Hello,

We make grippers for small robot arms and sell them through robot dealers, who demonstrate, fit and repair them. Research labs keep asking those dealers for a five-finger left hand of human size. Please design one, with a display stand for the dealer's counter. We expect to sell 400 a year. It is a premium product: strength and easy repair come before price.

We want six independent motions over eleven joints, and a thumb that swings from beside the palm to face the fingers. On an arm, the closed hand must carry 5 kg by a handle, and each digit must lift 1 kg at its tip. Unloaded, the fingers must close within two seconds. A grip must stay closed when the power fails. The hand must know its pose at switch-on without moving, and feel touch at every tip.

From heel to longest fingertip it may measure 215 mm. The palm may be 95 mm wide and 55 mm thick. Our customers' arms differ, so no drive or electronics may sit behind the wrist. Hand and stand together must stay under 850 g.

The supply is 24 V, with at most 60 W drawn, and control is by CAN, all through one cable. Our arm adapter takes four M2.5 screws on a 27.5 mm circle, at 45 degrees to the palm's width. Two 2 mm dowels sit on the same circle, 25 and 245 degrees from the little-finger side, counted toward the back of the hand. The hand works in dry rooms.

The stand carries only the hand itself, and needs a supply socket and a switch. A dealer must be able to change a finger with hand tools.

We are a precision machining shop and assemble by hand at benches. Any mould we buy must open straight, without slides.

Regards

The designer's answer:

## What a kilogram at the fingertip asks

Six motions over eleven joints means one drive for each finger and two for the thumb. The outer joint of every digit must therefore follow its root joint.

That coupling makes the load harder to lift. On the longest finger, held straight, the outer joint turns 1.05 degrees for each degree at the knuckle. The knuckle then needs 9.81 N x (46 + 41 x 2.05) mm = 1.28 N m. Fully closed, the effective lever is 88 mm and the need is 0.86 N m.

The 5 kg hang in hooked fingers. Even if they lay wholly on four closed fingertips, each knuckle would need 1.25 x 0.86 = 1.08 N m.

## Where six motors fit

Nothing may sit behind the wrist, so the motors go into the palm or the fingers. A motor in each finger would free the palm, but it adds about 23 g to the moving finger and its six-core lead flexes at every closing. I put the motors in the palm.

Four 14 mm gearmotors lie under the fingers at a knuckle pitch of 20 mm. The fingers fan out by 8.5 degrees in all, so the motors converge toward the heel and still have at least 2.3 mm between them at their rear ends. The thumb's swing motor lies across the heel. The bend motor stands on the swing axis, so it turns in place and sweeps no room.

## A screw that holds without power

A tendon over a pulley of 9 mm radius would carry 1.28 N m / 9 mm = 142 N, would stretch, and would need a brake to hold a grip. An M3 x 0.5 lead screw has a lead angle of 3.4 degrees and locks itself down to a friction of about 0.05, so no drive needs a brake.

Each finger motor gives 2.5 mN m continuously. Through 35:1 at 0.8 efficiency and a screw at 0.3, that pushes 264 N. A bronze nut slides in a guide milled into the finger base, and two steel links push an 8.5 mm crank on the finger. The guide passes 0.92 of the force. The lever is 7.5 mm on the straight finger and 4.9 mm on the closed one, which gives 1.82 and 1.19 N m. Both exceed the need.

At 28,500 rpm the nut moves 6.8 mm/s and covers its 11.6 mm in 1.7 s. Gearing for 1.2 s would leave 0.84 N m on the closed finger, too little for 1 kg.

At the current limit a finger screw pushes 317 N. A 3 x 8 x 3.5 mm thrust ball bearing takes it, with a static rating of about 590 N. Opening runs on a bronze washer, with roughly half the torque.

## Bending the outer joint

A crossed steel link runs up the middle of each finger, from a pin behind the knuckle axis to one in front of the outer joint. It turns that joint through about 86 degrees as the knuckle turns through 86. A torsion spring takes up the outer joint's play. The main pins are 3 mm and the link pins 2 mm. Bronze bushes carry the turning parts at both finger joints.

## A thumb that swings and bends

The thumb swings through 92 degrees. A crank would lose leverage toward both ends, so each thumb screw moves a rack instead. The swing rack turns a pinion of 6 mm radius, and the bend rack a sector of 6.6 mm.

- **Swing:** 207 N x 0.86 x 6 mm = 1.07 N m, rated at 1.06. The open thumb needs at most 9.81 N x 98 mm = 0.96 N m. The screw has a thrust bearing at each end, because this axis is loaded both ways.
- **Bend:** 308 N x 0.86 x 6.6 mm = 1.75 N m, rated at 1.74. The open thumb needs 9.81 N x 168 mm = 1.65 N m, because its outer joint turns fastest there. The margin is only 5 %.

The bend screw reaches 372 N at its current limit. Racks, pinion and sector are case-hardened 16MnCr5, since module 0.6 teeth see high flank pressure. Two 10 x 15 x 3 mm ball bearings carry the swinging block.

## Frame, skin and stand

A milled 6061 plate carries everything, 3 mm thick under the finger seats and ribbed between the motors. With 5 kg in the palm, 49 N act 76 mm from the wrist joint. With the hand's own weight, the worst of the four M2.5 screws there carries at most about 120 N, or 35 MPa. The post's foot has the adapter's threads and its two dowels. These are standard 2 mm pins (m6), at most 2.008 mm thick, pressed into seats reamed to 1.98 mm. The brief gives no tolerance for the adapter's holes, so I assume the usual H7. Such holes measure at most 2.01 mm, and the 2.02 mm pins used in the links would not enter them. On the counter, a steel disc takes the adapter's place.

At 400 a year, milling suits the frame, back shell and finger segments, and the three lengths of metal segment need no tools of their own. Finger bases and thumb block are 7075. Links and lids are laser-cut from 301 spring steel, and the links' eyes are reamed. The palm cover is printed in PA12 and needs no mould. The grip pads are press-moulded NBR, and their hollows open straight to the back. The two ABS plinth shells have 1 degree of draft and open straight; their side openings are milled afterwards.

## Sensing and wiring

Each nut or rack moves a slide potentiometer, so all six drive positions are known at switch-on. A pressure film lies under every tip pad. Its lead is a polyimide strip 0.06 mm thick that hangs in one free bow. At a least radius of 6.2 mm its faces strain 0.03 / 6.2 = 0.5 %.

The board lies under the back shell and limits each motor's current. All six together draw 4 x 0.38 + 0.27 + 0.21 = 2.0 A. One twisted cable carries supply and CAN through the post. It plugs into the stand's side, beside the socket and the switch.

## Building and repairing it

Each finger is built on the bench as a unit with its drive, then held to the frame by two screws. The thumb's root follows, then cover, board, thumb, stand and shell.

For service, two side screws free the back shell, which bares the plugs and the cover's screws. With the board unscrewed, the thumb swung out and the cover off, ring and little finger come off with two screws each. Index and middle finger need the thumb's root removed first.

## Check against the brief

- **Six motions, eleven joints, thumb swing:** met.
- **1 kg at each tip:** met by calculation for the four fingers, at rated torque; fingers and thumb bend lift only in the closing direction. Both thumb motions are to be tested: 1.06 against 0.96 N m for the swing and 1.74 against 1.65 N m for the bend must also cover the thumb's own weight and any loss in screw efficiency. A motion that falls short needs a higher gear ratio.
- **5 kg by a handle:** met by calculation for knuckles and wrist screws; the whole hand is to be tested. A smooth bar too thick to hook round is held by friction only; the thickest bar that the fingers can hook has to be worked out before release, and the buyer asked whether it suffices.
- **Closing within 2 s:** met, 1.7 s unloaded.
- **Grip without power:** met; the screw's efficiency of 0.3 implies a friction of about 0.12, and 0.05 is enough to lock it.
- **Opening the closed hand without power:** missed; it could trap a person's finger (see the last paragraph).
- **Pose at switch-on, touch at each tip:** met.
- **Size:** met; 195 mm long (limit 215), with a palm 83 mm wide (95) and about 46 mm thick (55).
- **Nothing behind the wrist:** met.
- **Mass:** not shown yet; the estimate of about 810 g with the stand leaves only 40 g. To be weighed before release; any excess must come off, first from the stand's steel disc.
- **Supply:** met, 24 V x 2.0 A = 48 W plus under 1 W for the logic, of 60 W allowed; CAN and one cable.
- **Adapter:** met in its pattern of four M2.5 threads and two 2 mm dowels, whose m6 is the usual fit in H7 holes; the buyer has yet to confirm that the holes are H7.
- **Stand:** met for the hand alone; 1 kg on the swung-out thumb would tip it.
- **Finger change with hand tools:** met while the thumb's swing drive runs, with more work for index and middle; with that drive dead, it waits for the change in the last paragraph.
- **Moulds without slides:** met.
- **Price:** not costed.

Three weak spots remain. Play in pivots, nut and thread may add up to about 2 mm at a straight fingertip, and 1 kg on all four tips may let them sag 1.5 mm; both are estimates to be tested. The swung-out thumb meets the palm before its bend ends, so the controller must limit that pose. There are no seals, which restricts the hand to dry rooms.

The model that follows still lacks one change, and its release waits for it: every drive screw must be turnable by hand from outside while the hand is closed. Where a key can reach them has to be worked out, and may cost openings in the skin.

design.py (build123d, millimetres) builds the pieces and their assembly, and ends with product, the parts list, where each made piece names the folder of its shop programs. Its other words: bodies: what moves as one, the first standing still; joins: how the copies of a body hold; joints: a tree, each at 0 in the pose drawn; loops: pins that close a linkage; couples: gears, screws, belts and cables; springs: their two ends; cables: drawn only; order: each copy with the way it comes from, and how far; show: about six seconds of the product at work; yearly: how many are made in a year; spec: the ratings, loads, sizes and flows of such a product; drives: what moves each axis; tools: tool points with their payload. Part 1 of 3:

FILE: design.py
"""Five-finger dexterous left hand on its display plinth: six drives, eleven joints.

Each finger: gearmotor, lead screw, nut, two push links, crank on the proximal segment; a crossed link bends the distal segment.
The thumb swings and bends on two more lead screws, whose nuts carry racks that turn a pinion and a sector; a crossed link bends its tip.
"""
import math
from bisect import bisect
from collections import namedtuple
from functools import cache

from build123d import *


X, Y, Z = Vector(1, 0, 0), Vector(0, 1, 0), Vector(0, 0, 1)
CUT, KEEP = Mode.SUBTRACT, Mode.INTERSECT
SIDES = (-1, 1)

# ---- Holes. kind: drill, ream, tap, flat (flat-bottomed) or sink (for a countersunk head); pilot: depth of the tap drill
Bore = namedtuple("Bore", "kind d at way depth pilot", defaults=[0])
PITCH = {1.6: 0.35, 2: 0.4, 2.5: 0.45, 3: 0.5, 8: 0.5, 8.5: 0.5, 9: 0.5}
LEAD_IN = 0.2
SINK = 2.24  # ISO 10642 head diameter over thread diameter
MAIN_PIN, LINK_PIN, DRIVE_PIN = 3, 2, 1.5
PIN_PLAY, SEAT_PLAY, PRESS, BEARING_PRESS = 0.04, 0.05, 0.02, 0.005
PIVOT_PLAY = 0.01  # H7/g6 in every pivot of the linkage, whose play the fingertip magnifies
PIN_HEAD, PIN_HEAD_H, PIN_SEAT = 4.2, 0.6, 4.6
PIN_KEY, PIN_KEY_DEPTH = 1.5, 1.4  # socket for an ISO 2936 hexagon key
DOWEL_D, DOWELS = LINK_PIN + PRESS, {"Ground": 6, "Nut": 9, "Link": 10, "Crank": 12, "Nose": 14}  # lengths
WRIST_DOWEL = (2, 6)  # diameter, length: standard m6 pins, since the oversize ones would not enter the arm adapter's holes
BUSH_D, BUSH_L, BUSH_PRESS = 4, 1.6, 0.03
PAD_PLAY = 0.3  # between a moulded pad and the metal that swings past it

# ---- Stand
BASE_D, BASE_H = 114, 24
TOP_D, TOP_H, PLINTH_CORNER = 141, 14.5, 1
PLINTH_WALL, PLINTH_RIB, PLINTH_SCREW_R, PLINTH_BOSS, SCREW_WELL = 2, 1.2, 42, 8, 7.2
WELL_TOP = BASE_H - PLINTH_WALL
DRAFT_ANGLE = 1
DRAFT = math.tan(math.radians(DRAFT_ANGLE))
SWITCH_TURN, SWITCH_Z, SWITCH_SIZE = 183, 11, (10, 4)
SOCKET_TURN, SOCKET_Z, SOCKET_SIZE = 207, 9, (4.5, 8)
INLET_TURN, INLET_Z, INLET_SIZE = 150, 12, (8, 8)
GROMMET_HOLE, GROMMET_GRIP, GROMMET_LIP, TIE_W = 8, 3, 1, 1.8
CUTOUT_R, BARB_H, BARB_PLAY, BEZEL, PANEL_DEPTH = 1, 0.4, 0.25, 0.5, 8
DISC_D, DISC_T = 80, 2.5
ACCESS_HOLE = 5  # for the driver of the screws inside the post
DISC_SCREW_R, DISC_RIM_R, DISC_RIM_TURN, DISC_RIM_HOLE = 23.5, 36.5, 31, 2.5
POST_D, POST_BORE, POST_H, POST_ROOF = 32, 23, 19, 1
NECK_D, NECK_H, NECK_PLAY = 26.6, 3, 0.3
WINDOW_W, WINDOW_H, WINDOW_Z = 10, 12, -9.3
POST_SCREW_R, FOOT_SCREW_R = 13.75, 7.5
POST_DOWEL_TURNS, FOOT_DOWEL, DOWEL_SEAT = (25, 245), (0, -9), 4  # post and palm fit one way only
WRIST_NOSE, WRIST_PLUG, WRIST_BOOT, WRIST_LATCH = (4.4, 2.5), (7, 12), (4.4, 5), 0.35  # the plug on the wrist's cable: diameter, length
CORE_D, LAY_R, LAY = 1.3, 0.95, 28  # the twisted supply cable
HEEL = BASE_H + TOP_H + DISC_T + POST_H

# ---- Palm: origin at the heel on the post's axis
SEAM = -5.5  # plane between the back shell and the palm cover
# z, half width, back, front, height of the thenar bulge
PALM = [(0, 22, 15.3, -16.5, 1.5), (1, 26.5, 16.2, -17.2, 3), (3, 30.5, 17, -17.8, 5), (7, 34.2, 17.8, -18.3, 7.3), (16, 38.2, 18.6, -18.5, 9),
        (28, 40.3, 19, -18, 9.3), (48, 41.3, 19, -17.5, 9.5), (66, 41.4, 18.8, -17.5, 7.6), (84, 41.3, 18, -17.5, 6), (98, 41.2, 17, -17, 4), (112, 40.8, 15.5, -16, 2)]
BACK_FULL, THUMB_SIDE_FULL, LITTLE_SIDE_FULL = 5, 2.8, 2.2
BULGE_REACH = (16, 12.5)  # toward the thumb side, toward the little finger
SHELL_WALL, COVER_WALL, PAD_T, LINER = 1.5, 2.5, 1.2, 1.2
SHELL_COVE = 2.5
SHELL_RIM = [(-5.5, 101, 4), (4.5, 102, 3), (7, 110)]  # y, z
SHELL_TOP = [(-45, 107), (-12, 109), (45, 103)]  # x, z
COVER_TOP = [(-45, 86.6), (-6, 91), (45, 83.8)]
PAD_BORDER, PAD_CORNER, COVER_BEVEL = 3, 2, 1.2
RIB_PITCH, RIB_FLANK, RIB_DEPTH = 1.1, 0.42, 0.2
SLOT_Z, SLOT_END, SLOT_R = (23, 46.7), 1.5, 4
SCOOP_AT, SCOOP_R, SCOOP_H = (-42.5, -18, 42), 11, 20
LIP_H, LIP_PLAY, MOTOR_ROOM = 1.5, 0.25, 0.5
SIDE_SCREW = (2.6, 64.5)  # y, z
COVER_RIBS, COVER_RIB_T = [(-7, 61, 80), (8, 48, 80), (21.5, 48, 77), (15.5, 26, 50)], 1.6  # x, from z, to z: they stand on the frame's plate and pass a grip's force to it
COVER_SCREWS = [(-36, 58), (33.8, 39), (34.6, 56)]  # x, z: beside the board and the motors

# ---- Digits: origin on the root axis, z along the digit, the pad toward -y
KNUCKLE_Y = -1.2
KNUCKLES = [(-30, 98, -3), (-10, 99.3, 0), (10, 98.3, 3), (30, 95.5, 5.5)]  # x, z, fan
FINGER_NAMES = ["index", "middle", "ring", "little"]
STANDARD, LONG, SHORT = 41.5, 46, 36.5  # knuckle to middle joint
LENGTHS = [STANDARD, LONG, STANDARD, SHORT]
BENDS = [0, 59.5, 0, 0]
KNUCKLE_RANGE = 86
JOINT_Y = 2.5
FORK_HALF, FORK_GAP, FORK_R, FORK_DEPTH, FORK_TOP = 5.4, 3.1, 4.3, 3.4, 9
SIDE_PLAY = 0.1
LINK_T, LINK_W, EYE_R, LUG_R = 2, 2.2, 2, 2.2
LINK_SLOT, LINK_SLOT_END, LINK_SLOT_DEPTH = 1.1, 11, 6.15
CHANNEL_HALF, NOTCH = 2.55, 10
CORE_HALF, RAIL_HALF, PAD_GROOVE = 3.5, 4.2, 1.2
NAIL_DEPTH = 0.35
FILM_W, FILM_L, FILM_T, FILM_START = 6, 31.5, 0.25, 12
FLEX_T, FLEX_END_T, FLEX_X, FLEX_HOLE = 0.06, 0.2, -2.3, 1  # the film's polyimide flex lead, 0.8 wide, with stiffened ends
TIP_SOCKET, TIP_SOCKET_Z = (3, 0.6, 2.4), 9.4  # depth, height, width; its mouth lies open at the pad's root
SPRING_WIRE, SPRING_R, SPRING_PITCH, SPRING_X, SPRING_LEG, SPRING_TURNS, SPRING_PRELOAD = 0.5, 2.5, 0.55, 2.5, 8, 7, 42
SPRING_HOLE, SPRING_HOLE_Z = 1, 2

# rows: z, half width, front, back; seam, root and pins: y, z; core: face, from, to; nail: width, from, to; bow: along and off the link's chord; touch: z of the tool point;
# flex: y at which the film's lead leaves the fork's roof
Digit = namedtuple("Digit", "length joint_y rows seam root core floor ear grip ground lug bow tip_rows tip_seam skirt tip_core nail touch flex")


@cache
def finger(length):
    return Digit(length, JOINT_Y,
                 rows=((5, 7.8, -7.6, 8), (14, 7.8, -7.2, 9.2), (length - 12, 7.7, -5.6, 10), (length + 7, 7.6, -4.4, 10.2)),
                 seam=((-2, 8.1), (1.4, length / 2), (4.2, length - 11.5), (2.6, length - 8.2), (-5, length - 3.8)),
                 root=((-12, 6.6), (-2, 8.1), (12, 10.3)), core=(-3.2, 11, length - NOTCH), floor=7.3, ear=5, grip=13.8,
                 ground=(3, 6), lug=(-4, 5.9), bow=((9.5, 1.1), (-7, -0.6)),
                 tip_rows=((-2, 7.4, -5.4, 8.3), (9, 7.3, -5, 8.3), (22, 7, -4.3, 7.8), (33, 6.7, -3.5, 7.2), (42, 6.2, -2.3, 6.7), (49.6, 0, 2.4, 2.4)),
                 tip_seam=((-1.8, 4), (1.7, 12.5), (3, 19), (1.3, 27), (1, 35), (1.6, 43), (2.6, 47), (4.4, 48.6), (8, 50.5)),
                 skirt=((5.2, 2.3), (11, -0.8)), tip_core=(-0.6, 8, 44), nail=(9, 34, 47.5), touch=41, flex=-1.7)


THUMB = Digit(46, 0,
              rows=((5, 8.7, -9.6, 9.2), (16, 8.8, -9.9, 9.4), (30, 8.7, -9.7, 9.3), (41, 8.6, -8.8, 9.1), (54, 8.5, -7.6, 8.6)),
              seam=((-3.3, 8.8), (-2.9, 12), (-0.8, 22.5), (1, 34), (-1.6, 39), (-8, 41)),
              root=((-12, 18.3), (-3.3, 8.8), (2, 9.1), (6, 10.3), (12, 11.7)), core=(-6, 16, 36), floor=8.2, ear=6, grip=16,
              ground=(8.8, -5.7), lug=(-5.9, 5.5), bow=((12, -1.6), (-8, -0.4)),
              tip_rows=((2, 8.4, -6, 8.7), (10, 8.5, -6.3, 8.5), (21, 8.4, -7.2, 7.7), (32, 8.1, -7.6, 6.6), (42, 7.3, -6.6, 4.9), (51.5, 0, -0.4, -0.4)),
              tip_seam=((-4.6, 4), (-3.1, 11.5), (-0.5, 18.5), (1.2, 25), (-0.2, 34.5), (-0.8, 43.5), (0.2, 53)),
              skirt=((3, 6.4), (11, 3.6)), tip_core=(-4, 8, 44), nail=(11.5, 30, 49.5), touch=42, flex=-2.9)

# ---- Screw drives, all six: z from the gearmotor's face along the screw
NOSE_L, OUTPUT_D, TONGUE, TONGUE_L, ENCODER_L = 3, 3, 1, 2.2, 2
THRUST_BEARING, RACE_T = (3, 8, 3.5), 1  # F3-8M thrust ball bearing: bore, outside, height
COLLAR_D, COLLAR_H, WASHER_T, END_PLAY, LEDGE_HOLE = 5.2, 1, 1, 0.02, 3.6
SCREW_D, SCREW_CORE, SCREW_RELIEF, SCREW_L, SHORT_SCREW_L = 3, 2.3, 1.2, 29, 24
SCREW_FOOT, COLLAR_Z = NOSE_L + 0.2, NOSE_L + THRUST_BEARING[2]
LEDGE_Z = COLLAR_Z + COLLAR_H + WASHER_T
RELIEF_Z = LEDGE_Z + 0.3
THREAD_FOOT = RELIEF_Z + SCREW_RELIEF
SCREW_JOURNAL = THRUST_BEARING[0] + 2 * BEARING_PRESS
NUT_PLAY, PEG_D, PEG_DEPTH = 0.02, 1.5, 1.3
POT_SIZE, POT_R, POT_SLOT, WIPER = (6, 2.2, 18), 1.5, (2.2, 14.5), (3, 1, 3)
FILM_SOCKET, FILM_SOCKET_Z = (4, 1, 3), 6
LEAD_D, LEAD_BEND = 0.8, 2.5

# ---- Finger drive: origin on the knuckle axis
BARREL_R, BARREL_BACK, BARREL_TOP, BARREL_HALF, BARREL_BLEND = 7.4, 3.4, 3.7, 4.5, 1.2
CHEEK = (4.6, 6.2)
CHEEK_BACK, CHEEK_GAP_TOP = 5, 9.3
CHEEK_SLOT_FLOOR = -8
MODULE_HALF, MODULE_FRONT, MODULE_BACK = 8.8, -1.3, 11
NECK_FRONT, NECK_FOOT, WALL_TOP, WALL_FOOT, TAIL_HALF = -4.3, -9.5, -10, -27, 6.2
GUSSET_BACK, GUSSET_TOP, GROUND_LUG_HALF = 4, -5.5, 3
EAR_HOLE = 2.6  # the ground pin and its punch pass the knuckle's ears freely
GUIDE_HALF, GUIDE_FLOOR, GUIDE_END, GUIDE_R = 4.6, 0.1, -27, 2.1
CRANK_R, CRANK_START = 8.5, -44
PUSH_L, PUSH_T, PUSH_X = 16.7, 1.2, 3.2
SCREW_Y, NUT_PIN_Y = 5.7, 2.3
NUT_H, NUT_NOSE_HALF, NUT_STEP = 9, 3.1, 5.7
MOTOR_D, MOTOR_L, GEARHEAD_D, GEARHEAD_L, MOTOR_FACE, MOTOR_NOSE = 14, 34, 12, 12, -36.5, 9
LID_T, GUARD_HALF, GUARD_TOP = 1, 6, 9.5
FRAME_SCREWS = [(s * 6.7, -15.5) for s in SIDES]  # x, z
LID_SCREWS = [(s * 6.6, -19.5) for s in SIDES]
POT_Z = -16.3
LEAD_SLEEVE = (1, 1.5, 4)  # bore, outside, length
LEAD_HOLE, LEAD_WELL, LEAD_WELL_FLOOR = (-2, -3), 2.4, -0.3  # x, y; the well above the sleeve, in which the flex sways freely

# ---- Thumb block: origin on the opposition axis, level with the bend axis
THUMB_AT = (-17.8, -15, 35.5)
THUMB_SWING, SWING_RANGE = 7, (-85, 7)
THUMB_TILT, TILT_RANGE = 63.5, (34, 80)  # from upright
THUMB_TIP_BEND = 34.5
CENTRES = 10.5  # opposition axis to bend axis, and screw to gear
BLOCK_HALF, BLOCK_REAR, BLOCK_SHOULDER, BLOCK_Z, BLOCK_R = 8.6, 7, -2, (-9.8, 9.2), 8.5
FLANK_STEP, FLANK_STEP_Y = 0.4, -5.3  # the upright step behind the cap's screws
NOSE_HALF, NOSE_R, BLOCK_BEVEL = 7, 2.5, 0.7
BLOCK_GAP, GAP_STEP, GAP_FLOOR, MESH_FLOOR, MESH_HALF = 4.8, -5.8, -4.7, -2.6, 6.7
THUMB_CHEEK, THUMB_CHEEK_R, THUMB_GAP_TOP = (CHANNEL_HALF, 4.7), 7.7, 10.1
MODULE, PRESSURE_ANGLE, GEAR_W, BACKLASH = 0.6, 25, 5, 0.03
# teeth of the whole gear and of the rack; room: half the guide's length, whose ends stop the rack 3 deg past the range; back: from the screw's axis to the lid
RackSet = namedtuple("RackSet", "teeth rack_teeth room back")
SWING_SET, BEND_SET = RACK_SETS = RackSet(20, 6, 10.8, 5.1), RackSet(22, 5, 7.7, 3.4)
RACK_HALF, RACK_FRONT, RACK_TEETH_HALF, RACK_CORNER, RACK_LEDGE = 3.3, 1.6, 2.4, 1.6, 0.7  # RACK_FRONT: from the screw's axis to the guide's lips
RACK_NUT, RACK_NUT_FLANGE, RACK_NUT_SUNK = (4.2, 7.5), (5, 0.6), 0.3  # diameter, length
SECTOR_TEETH, SECTOR_HUB, SECTOR_TURN = 6, 5.5, 180 / BEND_SET.teeth
BEND_LID_HALF, BEND_LID_SCREWS = 6.7, [(s * 4.8, t * 4.5) for s in SIDES for t in SIDES]  # x, z
FLEX_GUIDE_FRONT, FLEX_GUIDE_Z, FLEX_GUIDE_TONGUE = -8.5, 8, 2.7
SWING_FACE, BEND_FACE = (gears.room + RACK_LEDGE + LEDGE_Z for gears in RACK_SETS)
MID_SWING, MID_TILT = sum(SWING_RANGE) / 2, sum(TILT_RANGE) / 2
TRUNNION_Z, SHOULDER_D, SHOULDER_H = (-14.7, BEND_FACE), 11.4, 0.5
SWING_BEARING = (10, 15, 3)  # 6700
CAP_D, CAP_BOSS, CAP_FLOOR, CAP_T, CAP_H, CAP_SCREW_R = 9.4, 8, 7.4, 0.6, 1.7, 5.9
CAP_LAND = CAP_FLOOR + CAP_T - 0.15  # lower than the cap's flange, so that the screw heads clamp it
GEAR_BORE, DRIVE_PIN_R, BEND_SHAFT_L, BEND_BUSH_D = 4, 3.6, 14, 7
SMALL_MOTOR_D, SMALL_MOTOR_L, SMALL_GEARHEAD_L, SMALL_NOSE, THIRD_STAGE = 10, 31, 8, 8.5, 2.5
BEND_MOTOR_L = SMALL_MOTOR_L + THIRD_STAGE
BUTTON_D, BUTTON_CUP, BUTTON_T, BUTTON_JOURNAL = 4, 1.5, 2.1, 2  # between the opposition screw's tip and its second thrust bearing
END_PLUG_L, END_PLUG_KEY, END_BOSS = 2, 2.5, 10
END_SEAT = SCREW_L + BUTTON_T + THRUST_BEARING[2]
END_X = SWING_FACE - END_SEAT - END_PLUG_L
LUG_OUTER, LUG_T, LUG_HALF, LUG_BLEND = 8.5, 4, 7, 1.6
LUG_BLEND_LAND = 0.4  # the blends belong to the frame, and end in a land instead of a feather edge
LOWER_LUG_Z = THUMB_AT[2] + BLOCK_Z[0] - SHOULDER_H
UPPER_LUG_Z = THUMB_AT[2] + BLOCK_Z[1] + SHOULDER_H
PINION_Z = THUMB_AT[2] + TRUNNION_Z[0] - GEAR_W / 2
CASE_X, CASE_Y, CASE_FOOT, CASE_STEP = (-SWING_SET.room - 1.5, SWING_FACE), (5, CENTRES + SWING_SET.back), 11, PINION_Z + SWING_SET.back
CASE_SCREWS, SWING_LID_SCREW = [(x, z) for x in (-21.5, -8) for z in (13, 23.2)], (-9.5, 13)  # x, z: in the palm, on the gearcase
FLANGE_HALF, FLANGE_T, FLANGE_H, FLANGE_SCREW = 10, 3, 11, (7.5, 8)

# ---- Turned rings: bore, outside, length
BUSH = (MAIN_PIN, BUSH_D + BUSH_PRESS, BUSH_L)
BEND_BUSH = (GEAR_BORE + 2 * PIVOT_PLAY, BEND_BUSH_D + BUSH_PRESS, CAP_FLOOR - BLOCK_GAP)
THRUST_WASHER = (SCREW_D + SEAT_PLAY, THRUST_BEARING[1] - PIN_PLAY, WASHER_T - END_PLAY)  # steadies the screw's neck and takes a push on the digit's back
SPACER = (LINK_PIN + SIDE_PLAY, 2 * LUG_R, BLOCK_GAP - LINK_SLOT)
RING_CHAMFER = 0.15

# ---- Frame and board
PLATE_BACK, SEAT_DEPTH = -2, 0.5
FOOT_D, FOOT_COLLAR, FOOT_Z = 24, 25, (2, 10.5)
RISER_X, RISER_Y, RISER_FOOT, RISER_TOP = (THUMB_AT[0] - LUG_HALF, 16.1), (THUMB_AT[1] + CASE_Y[1] + LID_T, 8), 7, 27
FRAME_RIBS, RIB_FOOT, RIB_RUN = [(-19, 1.6, 0, 67), (-2.6, 1.6, 0, 50), (13.6, 2.4, 4, 65)], RISER_TOP - 1, 10  # x, thickness, lean, top: between the gearmotors, up to the finger bases and the grommet
MOTOR_BED_HALF, MOTOR_BED_DEPTH, POT_ROOM = 3.6, 1, 0.2
EAR_X, EAR_BACK, EAR_H = (35.6, 39.65), 5.2, 5
TUNNEL_W, TUNNEL_TOP = 6.2, 13
FRAME_WINDOWS = [(7, 39, 9, 16), (24, 39, 9, 16)]  # x, z, width, height
THUMB_LEAD_HOLE, LEAD_WAY = (-1, 55.5), 3.2  # x, z; width of the grooves for leads
BOARD_Y, BOARD_T, BOARD_HALF, BOARD_Z = 12, 1, 27, (15, 65)
BOARD_POSTS, BOARD_POST_D, BOARD_HOLE = [(-16.2, 24.6), (13.8, 24.6), (-18.8, 53), (16.8, 53)], 4.5, 2.2
DRIVE_PLUGS_X = [-21.2, -11, 11, 21.2]
SENSOR_PLUGS_X = [-22.4, -14.2, 13.8, 22.4, -5.8]
BEND_PLUG_X, SWING_PLUGS_Z = 4, (32, 41.2)
SH_PITCH, SH_SIZE, LOCK_PITCH, LOCK_SIZE, PLUG_OUT = 1, (2, 2.9, 4.3), 1.5, (4.3, 2, 6.2), 1.5  # JST SH and Molex Pico-Lock: width over the pins, height, depth


# ---- Plane geometry
def turned(point, angle):
    c, s = math.cos(math.radians(angle)), math.sin(math.radians(angle))
    return (point[0] * c - point[1] * s, point[0] * s + point[1] * c)


def polar(radius, angle):
    return turned((radius, 0), angle)


def ring(radius, count, start=0):
    return [polar(radius, start + 360 * k / count) for k in range(count)]


def heading(a, b):
    return math.degrees(math.atan2(b[1] - a[1], b[0] - a[0]))


def lug_pin(digit, tip_bend):
    y, z = turned(digit.lug, tip_bend)
    return (digit.joint_y + y, digit.length + z)


def link_length(digit):
    bend, tip_bend = (-THUMB_TILT, THUMB_TIP_BEND) if digit is THUMB else (0, 0)
    return math.dist(turned(digit.ground, -bend), lug_pin(digit, tip_bend))


def coupled(digit, bend):
    """The distal segment's angle that the crossed link gives at this angle of the root joint."""
    joint, ground, arm = (digit.joint_y, digit.length), turned(digit.ground, -bend), math.hypot(*digit.lug)
    span = math.dist(joint, ground)
    corner = math.degrees(math.acos((span**2 + arm**2 - link_length(digit) ** 2) / (2 * span * arm)))
    return (heading(joint, ground) - corner - heading((0, 0), digit.lug) + 180) % 360 - 180


def crank_pin(bend):
    return polar(CRANK_R, CRANK_START + bend)


def nut_z(bend):
    y, z = crank_pin(bend)
    return z - math.sqrt(PUSH_L**2 - (y - NUT_PIN_Y) ** 2)


# ---- Hole tables
def pin_bores(y, z, grip):
    return [*(Bore("flat", PIN_SEAT, (s * (grip / 2 + 1), y, z), -s * X, 1) for s in SIDES), Bore("ream", MAIN_PIN, (grip / 2, y, z), -X, grip)]


def proximal_bores(digit):
    joint = pin_bores(digit.joint_y, digit.length, digit.grip)
    if digit is THUMB:
        x = THUMB_CHEEK[1]
        return [*joint, Bore("ream", GEAR_BORE - PRESS, (x, 0, 0), -X, 2 * x), *(Bore("drill", DRIVE_PIN, (x, y, z), -X, 2 * x) for y, z in ring(DRIVE_PIN_R, 2, MID_TILT - SECTOR_TURN + 90))]
    x = CHEEK[1]
    return [*joint, Bore("ream", BUSH_D, (x, 0, 0), -X, 2 * x), Bore("ream", LINK_PIN, (x, *crank_pin(0)), -X, 2 * x)]


def tip_socket_mouth(digit):
    return Vector(FLEX_X, digit.tip_core[0] - FILM_T - TIP_SOCKET[1] / 2, TIP_SOCKET_Z)


def flex_way(digit):
    """Where the flex enters the distal segment, and its direction from there to the tip socket."""
    entry = Vector(FLEX_X, digit.flex, FORK_DEPTH)
    return entry, (tip_socket_mouth(digit) - entry).normalized()


def distal_bores(digit):
    entry, along = flex_way(digit)
    return [*(Bore("ream", d, (FORK_HALF, *spot), -X, 2 * FORK_HALF) for d, spot in ((BUSH_D, (0, 0)), (LINK_PIN, digit.lug))),
            Bore("flat", SPRING_HOLE, (SPRING_X, SPRING_R - (SPRING_HOLE - SPRING_WIRE) / 2, SPRING_HOLE_Z), Z, SPRING_LEG - SPRING_HOLE_Z + 0.3),
            Bore("drill", FLEX_HOLE, entry - along, along, TIP_SOCKET_Z - FORK_DEPTH + 0.5)]


def screw_bores(nose, mouth, way, depth=LEDGE_Z):
    """From the gearmotor's face: its thread, the seat of thrust bearing and washer, and the screw's way through the ledge."""
    return [Bore("tap", nose, mouth, way, NOSE_L + 0.7, NOSE_L + 1.5), Bore("ream", THRUST_BEARING[1], mouth, way, depth, depth),
            Bore("drill", LEDGE_HOLE, Vector(mouth) + way * depth, way, 1.6)]


def dowel_seat(x, y, z):
    return Bore("ream", WRIST_DOWEL[0] - PRESS, (x, y, z), Z, DOWEL_SEAT, DOWEL_SEAT + 1)


BASE_BORES = [*pin_bores(0, 0, THUMB.grip),
              *(Bore("drill", EAR_HOLE, (s * MODULE_HALF, *finger(STANDARD).ground), -s * X, MODULE_HALF - CHEEK[1]) for s in SIDES),
              *screw_bores(MOTOR_NOSE, (0, SCREW_Y, MOTOR_FACE), Z),
              Bore("flat", LEAD_WELL, (*LEAD_HOLE, BARREL_TOP), -Z, BARREL_TOP - LEAD_WELL_FLOOR),
              Bore("drill", LEAD_SLEEVE[1], (*LEAD_HOLE, LEAD_WELL_FLOOR), -Z, LEAD_WELL_FLOOR - NECK_FOOT),
              *(Bore("tap", 2, (x, MODULE_FRONT, z), Y, 5.8, 7) for x, z in FRAME_SCREWS),
              *(Bore("tap", 1.6, (x, MODULE_BACK, z), -Y, 3.7, 4.8) for x, z in LID_SCREWS)]
GROUND_BORE = Bore("ream", LINK_PIN, (GROUND_LUG_HALF, *finger(STANDARD).ground), -X, 2 * GROUND_LUG_HALF)
NUT_BORES = [Bore("tap", SCREW_D, (0, SCREW_Y, NUT_H / 2), -Z, NUT_H),
             Bore("ream", LINK_PIN, (NUT_NOSE_HALF, NUT_PIN_Y, 0), -X, 2 * NUT_NOSE_HALF),
             Bore("flat", PEG_D, (0, MODULE_BACK - NUT_PLAY, 0), -Y, PEG_DEPTH)]
CAP_SCREWS = [(y - CENTRES, z) for y, z in ring(CAP_SCREW_R, 3, 60)]
BLOCK_LEAD_AT, BLOCK_LEAD_WAY, BLOCK_LEAD_L = Vector(6.9, 1.2, 7.8), Vector(*polar(1, -115)), 6.6
BLOCK_BORES = [*screw_bores(SMALL_NOSE, (0, 0, BEND_FACE), -Z),
               Bore("ream", BEND_BUSH_D, (CAP_FLOOR, -CENTRES, 0), -X, 2 * CAP_FLOOR),
               *(Bore("tap", 1.6, (s * CAP_LAND, y, z), -s * X, CAP_LAND - BLOCK_GAP) for s in SIDES for y, z in CAP_SCREWS),
               *(Bore("tap", 1.6, (x, BEND_SET.back, z), -Y, 3.7, 4.8) for x, z in BEND_LID_SCREWS),
               Bore("tap", 2, (0, 0, TRUNNION_Z[0] - GEAR_W + SIDE_PLAY), Z, 5.4, 6.5),
               *(Bore("flat", DRIVE_PIN, (x, y, TRUNNION_Z[0]), Z, 3.2) for x, y in ring(DRIVE_PIN_R, 2, -MID_SWING)),
               Bore("drill", LEAD_SLEEVE[1], BLOCK_LEAD_AT - BLOCK_LEAD_WAY * 2, BLOCK_LEAD_WAY, BLOCK_LEAD_L + 3)]
CASE_BORES = [*screw_bores(SMALL_NOSE, (SWING_FACE, CENTRES, PINION_Z), -X, LEDGE_Z + SIDE_PLAY),  # deeper: this washer takes no thrust
              Bore("tap", SMALL_NOSE, (END_X, CENTRES, PINION_Z), X, END_PLUG_L + 0.8, END_PLUG_L + 1.6),
              Bore("flat", THRUST_BEARING[1] + SIDE_PLAY, (END_X, CENTRES, PINION_Z), X, SIDE_PLAY - SWING_SET.room - END_X),  # the tip's bearing centres itself on the screw
              Bore("tap", 1.6, (SWING_LID_SCREW[0], CASE_Y[1], SWING_LID_SCREW[1]), -Y, 3.7, 4.8),
              Bore("ream", SWING_BEARING[1] - 3 * BEARING_PRESS, (0, 0, LOWER_LUG_Z), -Z, SWING_BEARING[2], SWING_BEARING[2]),
              Bore("drill", 13, (0, 0, LOWER_LUG_Z - SWING_BEARING[2]), -Z, LUG_T - SWING_BEARING[2]),
              *(Bore("tap", 2, (x - THUMB_AT[0], CASE_Y[1], z), -Y, 4.7, 5.6) for x, z in CASE_SCREWS)]
LUG_BACK = SEAM + SEAT_DEPTH - THUMB_AT[1]
LUG_BORES = [Bore("ream", SWING_BEARING[1] - 3 * BEARING_PRESS, (0, 0, 0), Z, SWING_BEARING[2], SWING_BEARING[2]), Bore("drill", 13, (0, 0, SWING_BEARING[2]), Z, LUG_T - SWING_BEARING[2]),
             *(Bore("drill", 2.2, (s * FLANGE_SCREW[0], LUG_BACK, FLANGE_SCREW[1]), -Y, FLANGE_T) for s in SIDES)]
MODULES = [Pos(x, KNUCKLE_Y, z) * Rot(0, fan, 0) for x, z, fan in KNUCKLES]
MODULE_SCREWS = [(module * Pos(x, SEAM - KNUCKLE_Y, z)).position for module in MODULES for x, z in FRAME_SCREWS]
LUG_SCREWS = [(THUMB_AT[0] + s * FLANGE_SCREW[0], UPPER_LUG_Z + FLANGE_SCREW[1]) for s in SIDES]
CASE_SCREW_Y = RISER_Y[0] + 3
FRAME_BORES = [*(Bore("drill", 2.2, spot, Y, PLATE_BACK - SEAT_DEPTH - SEAM) for spot in MODULE_SCREWS),
               *(Bore("drill", d, (x, SEAM, z), Y, PLATE_BACK - SEAM) for x, z, d in [*((x, z, 2.2) for x, z in COVER_SCREWS), (*THUMB_LEAD_HOLE, GROMMET_HOLE)]),
               *(Bore("tap", 2, (x, SEAM + SEAT_DEPTH, z), Y, PLATE_BACK - SEAM - SEAT_DEPTH) for x, z in LUG_SCREWS),
               *(Bore("flat", 4.2, (x, RISER_Y[1], z), -Y, RISER_Y[1] - CASE_SCREW_Y) for x, z in CASE_SCREWS),
               *(Bore("drill", 2.2, (x, CASE_SCREW_Y, z), -Y, CASE_SCREW_Y - RISER_Y[0]) for x, z in CASE_SCREWS),
               *(Bore("tap", 2, (x, BOARD_Y, z), -Y, 4.8, 6) for x, z in BOARD_POSTS),
               *(Bore("tap", 2, (s * EAR_X[1], *SIDE_SCREW), -s * X, EAR_X[1] - EAR_X[0]) for s in SIDES),
               *(Bore("tap", 2.5, (x, y, FOOT_Z[0]), Z, 5.8, 6.8) for x, y in ring(FOOT_SCREW_R, 4, 45)), dowel_seat(*FOOT_DOWEL, FOOT_Z[0])]
SIDE_SCREW_X = 41.1
SHELL_BORES = [Bore("sink", 2, (s * SIDE_SCREW_X, *SIDE_SCREW), -s * X, 2) for s in SIDES]
POST_DOWELS = [polar(POST_SCREW_R, turn) for turn in POST_DOWEL_TURNS]
WRIST_BORE = Bore("drill", GROMMET_HOLE, (0, 0, FOOT_Z[0]), -Z, FOOT_Z[0] + POST_ROOF)
POST_BORES = [*(Bore("drill", 2.7, (x, y, FOOT_Z[0]), -Z, FOOT_Z[0] + POST_ROOF) for x, y in ring(FOOT_SCREW_R, 4, 45)),
              *(Bore("tap", 2.5, (x, y, -POST_H), Z, 7, 8.5) for x, y in ring(POST_SCREW_R, 4, 45)),
              Bore("ream", WRIST_DOWEL[0] + SEAT_PLAY, (*FOOT_DOWEL, FOOT_Z[0]), -Z, FOOT_Z[0] + POST_ROOF), *(dowel_seat(x, y, -POST_H) for x, y in POST_DOWELS)]
DISC_BORES = [*(Bore("sink", 3, (x, y, DISC_T), -Z, DISC_T) for x, y in ring(DISC_SCREW_R, 2)),
              *(Bore("sink", 2.5, (x, y, 0), Z, DISC_T) for x, y in ring(POST_SCREW_R, 4, 45)),
              *(Bore("ream", WRIST_DOWEL[0] + SEAT_PLAY, (x, y, DISC_T), -Z, DISC_T) for x, y in POST_DOWELS)]
PLINTH_SCREWS = ring(PLINTH_SCREW_R, 4, 45)


# ---- Sketches and features
def outline(corners=(), discs=()):
    """A polygon of corners (u, v) or (u, v, radius), joined with discs (u, v, radius)."""
    with BuildSketch() as sketch:
        if corners:
            Polygon(*(c[:2] for c in corners), align=None)
        for u, v, radius in (c for c in corners if len(c) > 2 and c[2]):
            fillet(sketch.vertices().sort_by_distance((u, v))[0], radius)
        for u, v, radius in discs:
            with Locations((u, v)):
                Circle(radius)
    return sketch.sketch


def oblong(u0, u1, v0, v1, radius=0):
    return outline([(u0, v0, radius), (u1, v0, radius), (u1, v1, radius), (u0, v1, radius)])


def upright_slot(width, v0, v1):
    with BuildSketch() as sketch:
        with Locations((0, (v0 + v1) / 2)):
            SlotOverall(v1 - v0, width, rotation=90)
    return sketch.sketch


def under_arc(arc, drop=0):
    """All that lies below an arc through three points."""
    a, b, c = ((u, v - drop) for u, v in arc)
    with BuildSketch() as sketch:
        with BuildLine():
            ThreePointArc(a, b, c)
            Polyline(c, (c[0], -5), (a[0], -5), a)
        make_face()
    return sketch.sketch


def along_x(sketch, x0, x1, mode=Mode.ADD):
    """Extrudes a sketch in y, z."""
    return extrude(Plane.YZ.offset(min(x0, x1)) * sketch, abs(x1 - x0), dir=X, mode=mode)


def along_y(sketch, y0, y1, mode=Mode.ADD):
    """Extrudes a sketch in x, z."""
    return extrude(Plane.XZ.offset(-min(y0, y1)) * sketch, abs(y1 - y0), dir=Y, mode=mode)


def along_z(sketch, z0, z1, mode=Mode.ADD):
    """Extrudes a sketch in x, y."""
    return extrude(Plane.XY.offset(min(z0, z1)) * sketch, abs(z1 - z0), dir=Z, mode=mode)


def disc(diameter, u=0, v=0):
    return outline(discs=[(u, v, diameter / 2)])


def facing(at, way):
    """A place whose z axis points that way."""
    return Plane(origin=at, z_dir=way).location


def spun(profile, place=Location(), mode=Mode.ADD):
    """Revolves a profile of (radius, z) about the z axis of a place."""
    add(place * revolve(Plane.XZ * outline(profile), Axis.Z, mode=Mode.PRIVATE), mode=mode)


def sleeve(bore, outside, z0, z1):
    return [(bore / 2, z0), (outside / 2, z0), (outside / 2, z1), (bore / 2, z1)]


def bore_holes(bores):
    for kind, d, at, way, depth, pilot in bores:
        r = d / 2
        wall = [(r, 0), (r, depth)]
        if kind == "sink":
            head = SINK * r
            wall = [(head, -1), (head, 0), (r + 0.1, head - r - 0.1), (r + 0.1, depth)]
        if kind == "ream":
            wall[:1] = [(r + LEAD_IN, 0), (r, LEAD_IN)]
        if pilot > depth:
            core = r - (PITCH[d] / 2 if kind == "tap" else 0.1)
            wall += [(core, depth), (core, pilot)]
        spun([(0, wall[0][1]), *wall, (0, wall[-1][1])], facing(at, way), CUT)


# ---- Sculpted bodies
def blend(rows, places, s):
    """The row at s, on curves that pass through the rows at their places and never overshoot."""
    k = min(max(bisect(places, s) - 1, 0), len(rows) - 2)
    rate = lambda i: [(b - a) / (places[i + 1] - places[i]) for a, b in zip(rows[i], rows[i + 1])]
    slope = lambda i: [2 * p * q / (p + q) if p * q > 0 else 0 for p, q in zip(rate(max(i - 1, 0)), rate(min(i, len(rows) - 2)))]
    h = places[k + 1] - places[k]
    t = (s - places[k]) / h
    return [(1 + 2 * t) * (1 - t) ** 2 * a + t * (1 - t) ** 2 * h * p + t * t * (3 - 2 * t) * b + t * t * (t - 1) * h * q
            for a, b, p, q in zip(rows[k], rows[k + 1], slope(k), slope(k + 1))]


def full_round(angle, fullness):
    """A point of the unit superellipse."""
    c, s = polar(1, angle)
    radius = (abs(c) ** fullness + abs(s) ** fullness) ** (-1 / fullness)
    return c * radius, s * radius


def loop(points):
    return Wire([Edge.make_spline(points, periodic=True, parameters=list(range(len(points) + 1)))])


@cache
def digit_skin(rows, fullness):
    """A segment's outer body; a last row of no width ends it in a dome."""
    domed = rows[-1][1] == 0
    shaft = rows[:-1] if domed else rows
    heights = [row[0] for row in shaft]
    sections = [blend(shaft, heights, heights[0] + (heights[-1] - heights[0]) * k / 14) for k in range(15)]
    if domed:
        (z0, *before), (z1, *last), (z2, *tip) = sections[-2], sections[-1], rows[-1]
        for angle in (18, 34, 48, 60, 70, 79, 86):
            shrink, rise = polar(1, angle)
            z = z1 + (z2 - z1) * rise
            sections.append([z, *(t + (b + (b - a) * (z - z1) / (z1 - z0) - t) * shrink for a, b, t in zip(before, last, tip))])
    unit = [full_round(15 * k - 90, fullness) for k in range(24)]
    return Solid.make_loft([loop([Vector(half * u, (front + back) / 2 + (back - front) / 2 * v, z) for u, v in unit]) for z, half, front, back in sections])


def palm_row(z):
    return blend(PALM, [row[0] for row in PALM], z)


def palm_point(row, angle):
    z, half, back, front, bulge = row
    c, s = polar(1, angle)
    u, v = full_round(angle, BACK_FULL if s > 0 else LITTLE_SIDE_FULL if c > 0 else THUMB_SIDE_FULL)
    off = half * u - THUMB_AT[0]
    depth = back - SEAM if s > 0 else SEAM - front + bulge * math.exp(-((off / BULGE_REACH[off > 0]) ** 2))
    return Vector(half * u, SEAM + depth * v, z)


def palm_section(z, inset):
    """The palm's outline at height z, so far under its skin."""
    row, above, points = palm_row(z), palm_row(z + 0.5), []
    for angle in (90 + 7.5 * k for k in range(48)):
        point = palm_point(row, angle)
        out = (palm_point(row, angle + 2) - palm_point(row, angle - 2)).cross(Z).normalized()
        points.append(point - out * inset * math.hypot(1, 2 * (palm_point(above, angle) - point).dot(out)))
    return loop(points)


@cache
def palm_skin(inset=0, floor=0):
    return Solid.make_loft([palm_section(floor + (PALM[-1][0] - floor) * (k / 22) ** 1.8, inset) for k in range(23)])


# ---- Segments and pads
def pad_side(seam):
    """All that lies in front of a pad's seam."""
    with BuildSketch() as sketch:
        with BuildLine():
            Spline(*seam)
            Polyline(seam[-1], (-15, seam[-1][1]), (-15, 0), (seam[0][0], 0), seam[0])
        make_face()
    return sketch.sketch


def link_channel(digit):
    return upright_slot(2 * CHANNEL_HALF, 0, digit.length)


def joint_notch(digit, play=SIDE_PLAY):
    half = FORK_HALF + play
    return oblong(-half, half, digit.length - NOTCH, digit.length + 15, 3)


@cache
def proximal_trunk(digit):
    """The outer body of a proximal segment, metal and pad together."""
    y, z = digit.joint_y, digit.length
    (y0, z0), (y1, z1) = digit.skirt
    with BuildPart() as part:
        add(digit_skin(digit.rows, 3.2))
        end = [(14, z + z1 - 0.6), (y + y1, z + z1 - 0.6), (y + y0, z + z0 - 1.2), (y, z), (y - digit.ear + 0.1, z + 0.9), (y - digit.ear - 1.2, z - 5), (-14, z - 6)]
        along_x(outline([(-14, digit.root[0][1]), *digit.root, *end], [(y, z, digit.ear)]), -12, 12, KEEP)
    return part.part


def proximal_core(digit):
    face, z0, z1 = digit.core
    with BuildPart() as part:
        along_y(oblong(-RAIL_HALF, RAIL_HALF, z0, z1 + 2), face, digit.floor - 1.5)
    return part.part


def proximal(digit, bored):
    with BuildPart() as part:
        add(proximal_trunk(digit))
        along_x(pad_side(digit.seam), -12, 12, CUT)
        add(proximal_core(digit))
        neck = [digit.seam[0], polar(BARREL_R - 0.1, 135), (CHEEK_BACK, 0), (CHEEK_BACK, 12)]
        if digit is THUMB:
            cheek, (inner, outer), top = outline(neck, [(0, 0, THUMB_CHEEK_R)]), THUMB_CHEEK, THUMB_GAP_TOP
        else:
            lobe = outline([(0, 0), *(turned(p, CRANK_START) for p in ((5.1, -5.3), (CRANK_R + 1.5, -1.6), (CRANK_R + 1.5, 1.6), (5.1, 5.3)))])
            cheek, (inner, outer), top = outline(neck, [(0, 0, BARREL_R), (*crank_pin(0), LUG_R)]) + lobe, CHEEK, CHEEK_GAP_TOP
        along_x(cheek, -outer, outer)
        along_y(oblong(-inner, inner, -15, top, 2.1), -15, 15, CUT)
        along_y(link_channel(digit), -15, digit.floor, CUT)
        along_y(joint_notch(digit), -15, min(digit.floor, digit.joint_y + digit.ear), CUT)
        if digit is THUMB:
            along_y(disc(2 * FORK_HALF - 0.6, 0, digit.length + 6.5), 0, 15, CUT)
        bore_holes(proximal_bores(digit) if bored else [])
    return part.part


def proximal_pad_blank(digit):
    with BuildPart() as part:
        add(proximal_trunk(digit))
        along_x(pad_side(digit.seam), -12, 12, KEEP)
        along_y(joint_notch(digit, PAD_PLAY), -15, 15, CUT)
    return part.part


def pad_hollow(digit):
    """Room for the segment's rails and for the link between them."""
    with BuildPart() as part:
        add(proximal_core(digit))
        along_y(link_channel(digit), digit.core[0] - PAD_GROOVE, digit.floor)
    return part.part


def proximal_pad(digit):
    with BuildPart() as part:
        add(proximal_pad_blank(digit))
        add(pad_hollow(digit), mode=CUT)
    return part.part


@cache
def distal_trunk(digit):
    """The outer body of a distal segment, metal and pad together."""
    with BuildPart() as part:
        add(digit_skin(digit.tip_rows, 2.7))
        y = digit.lug[0]
        root = [(-12, FORK_TOP), (y + 0.3, FORK_TOP), (y + 4, digit.ear), (0, 0), *digit.skirt, (11, -9), (-12, -9)]
        along_x(outline(root, [(0, 0, digit.ear + 0.6)]), -12, 12, CUT)
    return part.part


def distal_core(digit):
    face, z0, z1 = digit.tip_core
    with BuildPart() as part:
        along_x(outline([(face, z0), (3, z0), (3, z1 + 2), (face, z1)]), -CORE_HALF, CORE_HALF)
    return part.part


def distal(digit, bored):
    y, z = digit.lug
    with BuildPart() as nail:
        along_y(upright_slot(*digit.nail), digit.tip_rows[-1][2], 12)
        add(Pos(0, -NAIL_DEPTH, 0) * digit_skin(digit.tip_rows, 2.7), mode=CUT)
    with BuildPart() as part:
        add(distal_trunk(digit))
        along_x(pad_side(digit.tip_seam), -12, 12, CUT)
        add(nail.part, mode=CUT)
        add(distal_core(digit))
        fork = [polar(FORK_R, 200), (0, 0), digit.skirt[0], (digit.skirt[0][0], z + LUG_R), (y, z + LUG_R), (y + polar(LUG_R, 200)[0], z + polar(LUG_R, 200)[1])]
        along_x(outline(fork, [(0, 0, FORK_R), (y, z, LUG_R)]), -FORK_HALF, FORK_HALF)
        along_y(oblong(-FORK_GAP, FORK_GAP, -8, FORK_DEPTH, 1.6), -12, FORK_R + 0.2, CUT)
        along_y(upright_slot(2 * LINK_SLOT, 0, LINK_SLOT_END), -12, y + LINK_SLOT_DEPTH, CUT)
        bore_holes(distal_bores(digit) if bored else [])
    return part.part


def distal_pad_blank(digit):
    with BuildPart() as part:
        add(distal_trunk(digit))
        along_x(pad_side(digit.tip_seam), -12, 12, KEEP)
        along_y(oblong(-FORK_HALF - SIDE_PLAY, FORK_HALF + SIDE_PLAY, -5, FORK_TOP + 0.2, 0.6), -12, 12, CUT)
    return part.part


def film_place(digit):
    return Pos(0, digit.tip_core[0], FILM_START)


def tip_hollow(digit):
    with BuildPart() as part:
        add(distal_core(digit))
        add(film_place(digit) * make_touch_film())
        (depth, height, width), face = TIP_SOCKET, digit.tip_core[0]
        along_y(oblong(FLEX_X - width / 2, FLEX_X + width / 2, FORK_TOP - 1, TIP_SOCKET_Z + depth + PAD_PLAY), face - FILM_T - height - SIDE_PLAY, face)
    return part.part


def distal_pad(digit):
    with BuildPart() as part:
        add(distal_pad_blank(digit))
        add(tip_hollow(digit), mode=CUT)
    return part.part


def make_proximal(bored=True):
    return proximal(finger(STANDARD), bored)


def make_long_proximal(bored=True):
    return proximal(finger(LONG), bored)


def make_short_proximal(bored=True):
    return proximal(finger(SHORT), bored)


def make_thumb_proximal(bored=True):
    return proximal(THUMB, bored)


def make_distal(bored=True):
    return distal(finger(STANDARD), bored)


def make_thumb_distal(bored=True):
    return distal(THUMB, bored)


def make_proximal_pad():
    return proximal_pad(finger(STANDARD))


def make_long_pad():
    return proximal_pad(finger(LONG))


def make_short_pad():
    return proximal_pad(finger(SHORT))


def make_thumb_pad():
    return proximal_pad(THUMB)


def make_fingertip_pad():
    return distal_pad(finger(STANDARD))


def make_thumb_tip_pad():
    return distal_pad(THUMB)


# ---- Links, pins, rings and springs
def link_eyes(length, thickness):
    return [Bore("ream", round(DOWEL_D + PIVOT_PLAY, 2), (x, 0, thickness), -Z, thickness) for x in (0, length)]


def flat_link(length, thickness, bow=(), bored=True):
    spine = [(0, 0), *((along % length, off) for along, off in bow), (length, 0)]
    with BuildPart() as part:
        with BuildSketch():
            for a, b in zip(spine, spine[1:]):
                SlotCenterPoint(((a[0] + b[0]) / 2, (a[1] + b[1]) / 2), b, LINK_W)
            with Locations(spine[0], spine[-1]):
                Circle(EYE_R)
        extrude(amount=thickness)
        bore_holes(link_eyes(length, thickness) if bored else [])
    return part.part


def coupling_link(digit, bored):
    return flat_link(link_length(digit), LINK_T, digit.bow, bored)


def make_coupling_link(bored=True):
    return coupling_link(finger(STANDARD), bored)


def make_long_link(bored=True):
    return coupling_link(finger(LONG), bored)


def make_short_link(bored=True):
    return coupling_link(finger(SHORT), bored)


def make_thumb_link(bored=True):
    return coupling_link(THUMB, bored)


def make_push_link(bored=True):
    return flat_link(PUSH_L, PUSH_T, bored=bored)


def pin_profile(grip):
    r, head = (MAIN_PIN - PIVOT_PLAY) / 2, PIN_HEAD / 2
    return [(r - LEAD_IN, grip), (r, grip - LEAD_IN), (r, 0), (head, 0), (head, -PIN_HEAD_H)]


def pin_thread(grip):
    return Bore("tap", 1.6, (0, 0, grip), -Z, 3.7, 4.8)


KEY_PILOT = Bore("flat", PIN_KEY + SEAT_PLAY, (0, 0, -PIN_HEAD_H), Z, PIN_KEY_DEPTH + 0.6)


def headed_pin(grip):
    """A key in its head holds it while its end screw is turned."""
    with BuildPart() as part:
        spun([(0, grip), *pin_profile(grip), (0, -PIN_HEAD_H)])
        with BuildSketch(Plane.XY.offset(-PIN_HEAD_H)):
            RegularPolygon(PIN_KEY / 2, 6, major_radius=False)
        extrude(amount=PIN_KEY_DEPTH, mode=CUT)
        bore_holes([pin_thread(grip), KEY_PILOT])
    return part.part


def make_middle_pin():
    return headed_pin(finger(STANDARD).grip)


def make_knuckle_pin():
    return headed_pin(THUMB.grip)


def ring_profile(outside, length):
    r = outside / 2
    return [(r - RING_CHAMFER, length), (r, length - RING_CHAMFER), (r, RING_CHAMFER), (r - RING_CHAMFER, 0)]


def turned_ring(bore, outside, length):
    with BuildPart() as part:
        spun([(bore / 2, length), *ring_profile(outside, length), (bore / 2, 0)])
    return part.part


def make_bush():
    return turned_ring(*BUSH)


def make_bend_bush():
    return turned_ring(*BEND_BUSH)


def make_thrust_washer():
    return turned_ring(*THRUST_WASHER)


def make_spacer():
    return turned_ring(*SPACER)


def spring_wrap(digit, tip_bend):
    """Degrees of coil between the leg in the distal segment and the leg that rests on the proximal segment's floor."""
    reach = min(digit.floor - digit.joint_y, digit.ear) - SPRING_WIRE / 2
    lean = math.degrees(math.asin(reach / math.hypot(SPRING_LEG, SPRING_R)) - math.atan2(SPRING_R, SPRING_LEG))
    return 360 * SPRING_TURNS + tip_bend - lean


SPRING_PLACE = Plane((SPRING_X, 0, 0), x_dir=Y, z_dir=-X).location

def spring_path(wrap):
    """Leg, coil about z, leg."""
    coil = Edge.make_helix(SPRING_PITCH, SPRING_PITCH * wrap / 360, SPRING_R)
    return Wire([Edge.make_line(coil @ 0 - Y * SPRING_LEG, coil @ 0), coil, Edge.make_line(coil @ 1, coil @ 1 + polar(SPRING_LEG, wrap + 90))])


def torsion_spring(wrap):
    path = spring_path(wrap)
    with BuildPart() as part:
        with BuildSketch(Plane(origin=path @ 0, z_dir=path % 0)):
            Circle(SPRING_WIRE / 2)
        sweep(path=path)
    return part.part


DIGITS = [*map(finger, LENGTHS), THUMB]
ROOT_BENDS = [*BENDS, -THUMB_TILT]
TIP_BENDS = [coupled(digit, bend) for digit, bend in zip(DIGITS, ROOT_BENDS)]
WRAPS = [spring_wrap(digit, bend) for digit, bend in zip(DIGITS, TIP_BENDS)]


def make_finger_spring():
    return torsion_spring(WRAPS[0])


def make_middle_spring():
    return torsion_spring(WRAPS[1])


def make_thumb_spring():
    return torsion_spring(WRAPS[4])


# ---- Finger drive
def module_plan(play=0, top=12):
    """A finger base seen from the palm."""
    half = [(TAIL_HALF + play, MOTOR_FACE - play), (TAIL_HALF + play, WALL_FOOT - 3 - play, 2), (MODULE_HALF + play, WALL_FOOT - play, 2), (MODULE_HALF + play, top)]
    return outline([*half, *((-x, *rest) for x, *rest in half[::-1])])


def make_finger_base(bored=True):
    ground = finger(STANDARD).ground
    with BuildPart() as part:
        with BuildSketch(Plane.YZ):
            Circle(BARREL_R)
            add(oblong(0, 10, -10, 10), mode=CUT)
            Circle(BARREL_BACK)
            add(oblong(-10, 10, BARREL_TOP, 10), mode=CUT)
            fillet(vertices().sort_by_distance((-BARREL_R, BARREL_TOP))[0], BARREL_BLEND)
            add(outline([(-1, BARREL_TOP - 0.5), (BARREL_BACK, 0), (ground[0] + 1, ground[1] - 1.5), (ground[0] - 1.9, ground[1] + 1)], [(*ground, LUG_R)]))
            add(outline([(NECK_FRONT, 0), (NECK_FRONT, NECK_FOOT), (MODULE_FRONT, NECK_FOOT), (MODULE_FRONT, MOTOR_FACE), (MODULE_BACK, MOTOR_FACE),
                         (MODULE_BACK, WALL_TOP), (GUSSET_BACK, WALL_TOP), (GUIDE_FLOOR, GUSSET_TOP), (GUIDE_FLOOR, 0)]))
        extrude(amount=MODULE_HALF, both=True)
        along_y(module_plan(), -15, 15, KEEP)
        along_y(oblong(-GUIDE_HALF, GUIDE_HALF, GUIDE_END, GUSSET_TOP + 1, GUIDE_R), GUIDE_FLOOR, 15, CUT)
        along_y(oblong(-LINK_SLOT, LINK_SLOT, BARREL_TOP, 12), -15, 15, CUT)
        for s in SIDES:
            along_x(oblong(-15, 15, CHEEK_SLOT_FLOOR, 12), s * BARREL_HALF, s * (CHEEK[1] + SIDE_PLAY), CUT)
            along_x(oblong(-15, 15, BARREL_TOP, 12), s * GROUND_LUG_HALF, s * BARREL_HALF, CUT)
        bore_holes([*BASE_BORES, GROUND_BORE] if bored else [])
    return part.part


def make_guide_lid():
    """Closes the nut's guide and rises behind the knuckle as a guard."""
    half = [(MODULE_HALF - 0.3, WALL_FOOT, 1), (MODULE_HALF - 0.3, WALL_TOP - 1.5, 1), (GUARD_HALF, WALL_TOP + 2, 1), (GUARD_HALF, GUARD_TOP, 3)]
    with BuildPart() as part:
        with BuildSketch():
            add(outline([*half, *((-x, *rest) for x, *rest in half[::-1])]))
            with Locations(*LID_SCREWS):
                Circle(0.9, mode=CUT)
            with Locations((0, POT_Z)):
                SlotOverall(POT_SLOT[1], POT_SLOT[0], rotation=90, mode=CUT)
        extrude(amount=LID_T)
    return part.part


def make_drive_nut(bored=True):
    half, end = GUIDE_HALF - NUT_PLAY, NUT_H / 2
    with BuildPart() as part:
        along_y(outline([(-half, -end, GUIDE_R), (half, -end, GUIDE_R), (half, end), (-half, end)]), GUIDE_FLOOR + NUT_PLAY, MODULE_BACK - NUT_PLAY)
        for s in SIDES:
            along_x(oblong(GUIDE_FLOOR, NUT_STEP, -end, end), s * NUT_NOSE_HALF, s * GUIDE_HALF, CUT)
        bore_holes(NUT_BORES if bored else [])
    return part.part


def lead_screw(length):
    """The collar stands on the thrust bearing in a grip, and under the bronze washer when the digit is opened."""
    r, core, journal, collar, shoulder = SCREW_D / 2, SCREW_CORE / 2, SCREW_JOURNAL / 2, COLLAR_D / 2, COLLAR_Z + COLLAR_H
    with BuildPart() as part:
        spun([(0, length), (core, length), (r, length - r + core), (r, THREAD_FOOT), (core, THREAD_FOOT), (core, RELIEF_Z), (r, RELIEF_Z), (r, shoulder), (collar, shoulder),
              (collar, COLLAR_Z), (journal, COLLAR_Z), (journal, SCREW_FOOT + LEAD_IN), (journal - LEAD_IN, SCREW_FOOT), (0, SCREW_FOOT)])
        along_y(oblong(-TONGUE / 2, TONGUE / 2, SCREW_FOOT, SCREW_FOOT + TONGUE_L), -5, 5, CUT)
    return part.part


def make_lead_screw():
    return lead_screw(SCREW_L)


def make_short_screw():
    return lead_screw(SHORT_SCREW_L)


def pot_plan(play=0):
    u, v = POT_SIZE[0] / 2 + play, POT_SIZE[2] / 2 + play
    return oblong(-u, u, -v, v, POT_R + play)


# ---- Thumb drive
def rack_guide(gears, half=RACK_HALF):
    return oblong(-half, half, -gears.room, gears.room, RACK_CORNER)


def rack_window(gears):
    """The opening between the guide's lips, through which the teeth stand."""
    return rack_guide(gears, RACK_TEETH_HALF + SIDE_PLAY)


def make_thumb_block(bored=True):
    low, high = BLOCK_Z
    nose = (-CENTRES - THUMB.ground[0], THUMB.ground[1])
    pot_half = POT_SIZE[0] / 2 + SIDE_PLAY
    with BuildPart() as part:
        along_x(outline([(8, low), (8, high), (-6, high), (-CENTRES - 1.2, BLOCK_R - 0.1), (-CENTRES - 2.2, 0.3 - BLOCK_R), (-6, low)], [(-CENTRES, 0, BLOCK_R)]), -BLOCK_HALF, BLOCK_HALF)
        chamfer(part.faces().filter_by(Axis.X).edges(), BLOCK_BEVEL)
        along_x(outline([(-CENTRES, 0), (-CENTRES, 0.1 - BLOCK_R), (nose[0], nose[1] - NOSE_R), (nose[0] - 2.2, nose[1] + 1.1), (0.1 - CENTRES - BLOCK_R, 0)], [(*nose, NOSE_R)]), -NOSE_HALF, NOSE_HALF)
        flank = [(BLOCK_HALF, -25), (BLOCK_HALF, FLANK_STEP_Y), (BLOCK_HALF - FLANK_STEP, FLANK_STEP_Y), (BLOCK_HALF - FLANK_STEP, BLOCK_SHOULDER), (BEND_LID_HALF, BEND_SET.back)]
        along_z(outline([*flank, *((-x, y) for x, y in flank[::-1])], [(0, 0, BLOCK_REAR)]), low, high, KEEP)
        along_x(oblong(-30, GAP_STEP, low, high), -BLOCK_GAP, BLOCK_GAP, CUT)
        along_y(oblong(-BLOCK_GAP, BLOCK_GAP, low, high, 2.1), GAP_STEP, GAP_FLOOR, CUT)
        along_y(oblong(-BLOCK_GAP, BLOCK_GAP, -MESH_HALF, MESH_HALF, 2.1), GAP_FLOOR, MESH_FLOOR, CUT)
        along_y(rack_window(BEND_SET), GAP_FLOOR, -RACK_FRONT, CUT)
        along_y(rack_guide(BEND_SET), -RACK_FRONT, BEND_SET.back, CUT)
        along_y(oblong(-BLOCK_HALF, BLOCK_HALF, -BEND_SET.room, BEND_SET.room), BEND_SET.back, BLOCK_REAR, CUT)
        along_y(oblong(-pot_half, pot_half, low, high, POT_R + SIDE_PLAY), BEND_SET.back + LID_T, BLOCK_REAR, CUT)
        for face, end, s in zip(BLOCK_Z, TRUNNION_Z, SIDES):
            r = SWING_BEARING[0] / 2
            spun([(0, face), (SHOULDER_D / 2, face), (SHOULDER_D / 2, face + s * SHOULDER_H), (r, face + s * SHOULDER_H), (r, end - s * LEAD_IN), (r - LEAD_IN, end), (0, end)])
            along_x(outline(discs=[(-CENTRES, 0, CAP_D / 2 + 0.05), *((y, z, 1.75) for y, z in CAP_SCREWS)]), s * CAP_LAND, s * 10, CUT)
            along_x(disc(CAP_D + 0.1, -CENTRES), s * CAP_FLOOR, s * 10, CUT)
        along_z(disc(GEAR_BORE - PIN_PLAY), TRUNNION_Z[0], TRUNNION_Z[0] - GEAR_W + SIDE_PLAY)
        bore_holes([*BLOCK_BORES, NOSE_BORE] if bored else [])
    return part.part


def make_flex_guide():
    """A roof over the sector; the thumb's flex is bonded under it, and is free from its front edge on."""
    half = [(BLOCK_GAP - 2 * SIDE_PLAY, FLEX_GUIDE_FRONT), (BLOCK_GAP - 2 * SIDE_PLAY, GAP_STEP), (FLEX_GUIDE_TONGUE, GAP_STEP), (FLEX_GUIDE_TONGUE, GAP_FLOOR)]
    with BuildPart() as part:
        along_z(outline([*half, *((-x, y) for x, y in half[::-1])]), FLEX_GUIDE_Z, BLOCK_Z[1])
    return part.part


NOSE_BORE = Bore("ream", LINK_PIN, (NOSE_HALF, -CENTRES - THUMB.ground[0], THUMB.ground[1]), -X, 2 * NOSE_HALF)
CAP_DIMPLES = [(0, 0), (0, 2.5)]
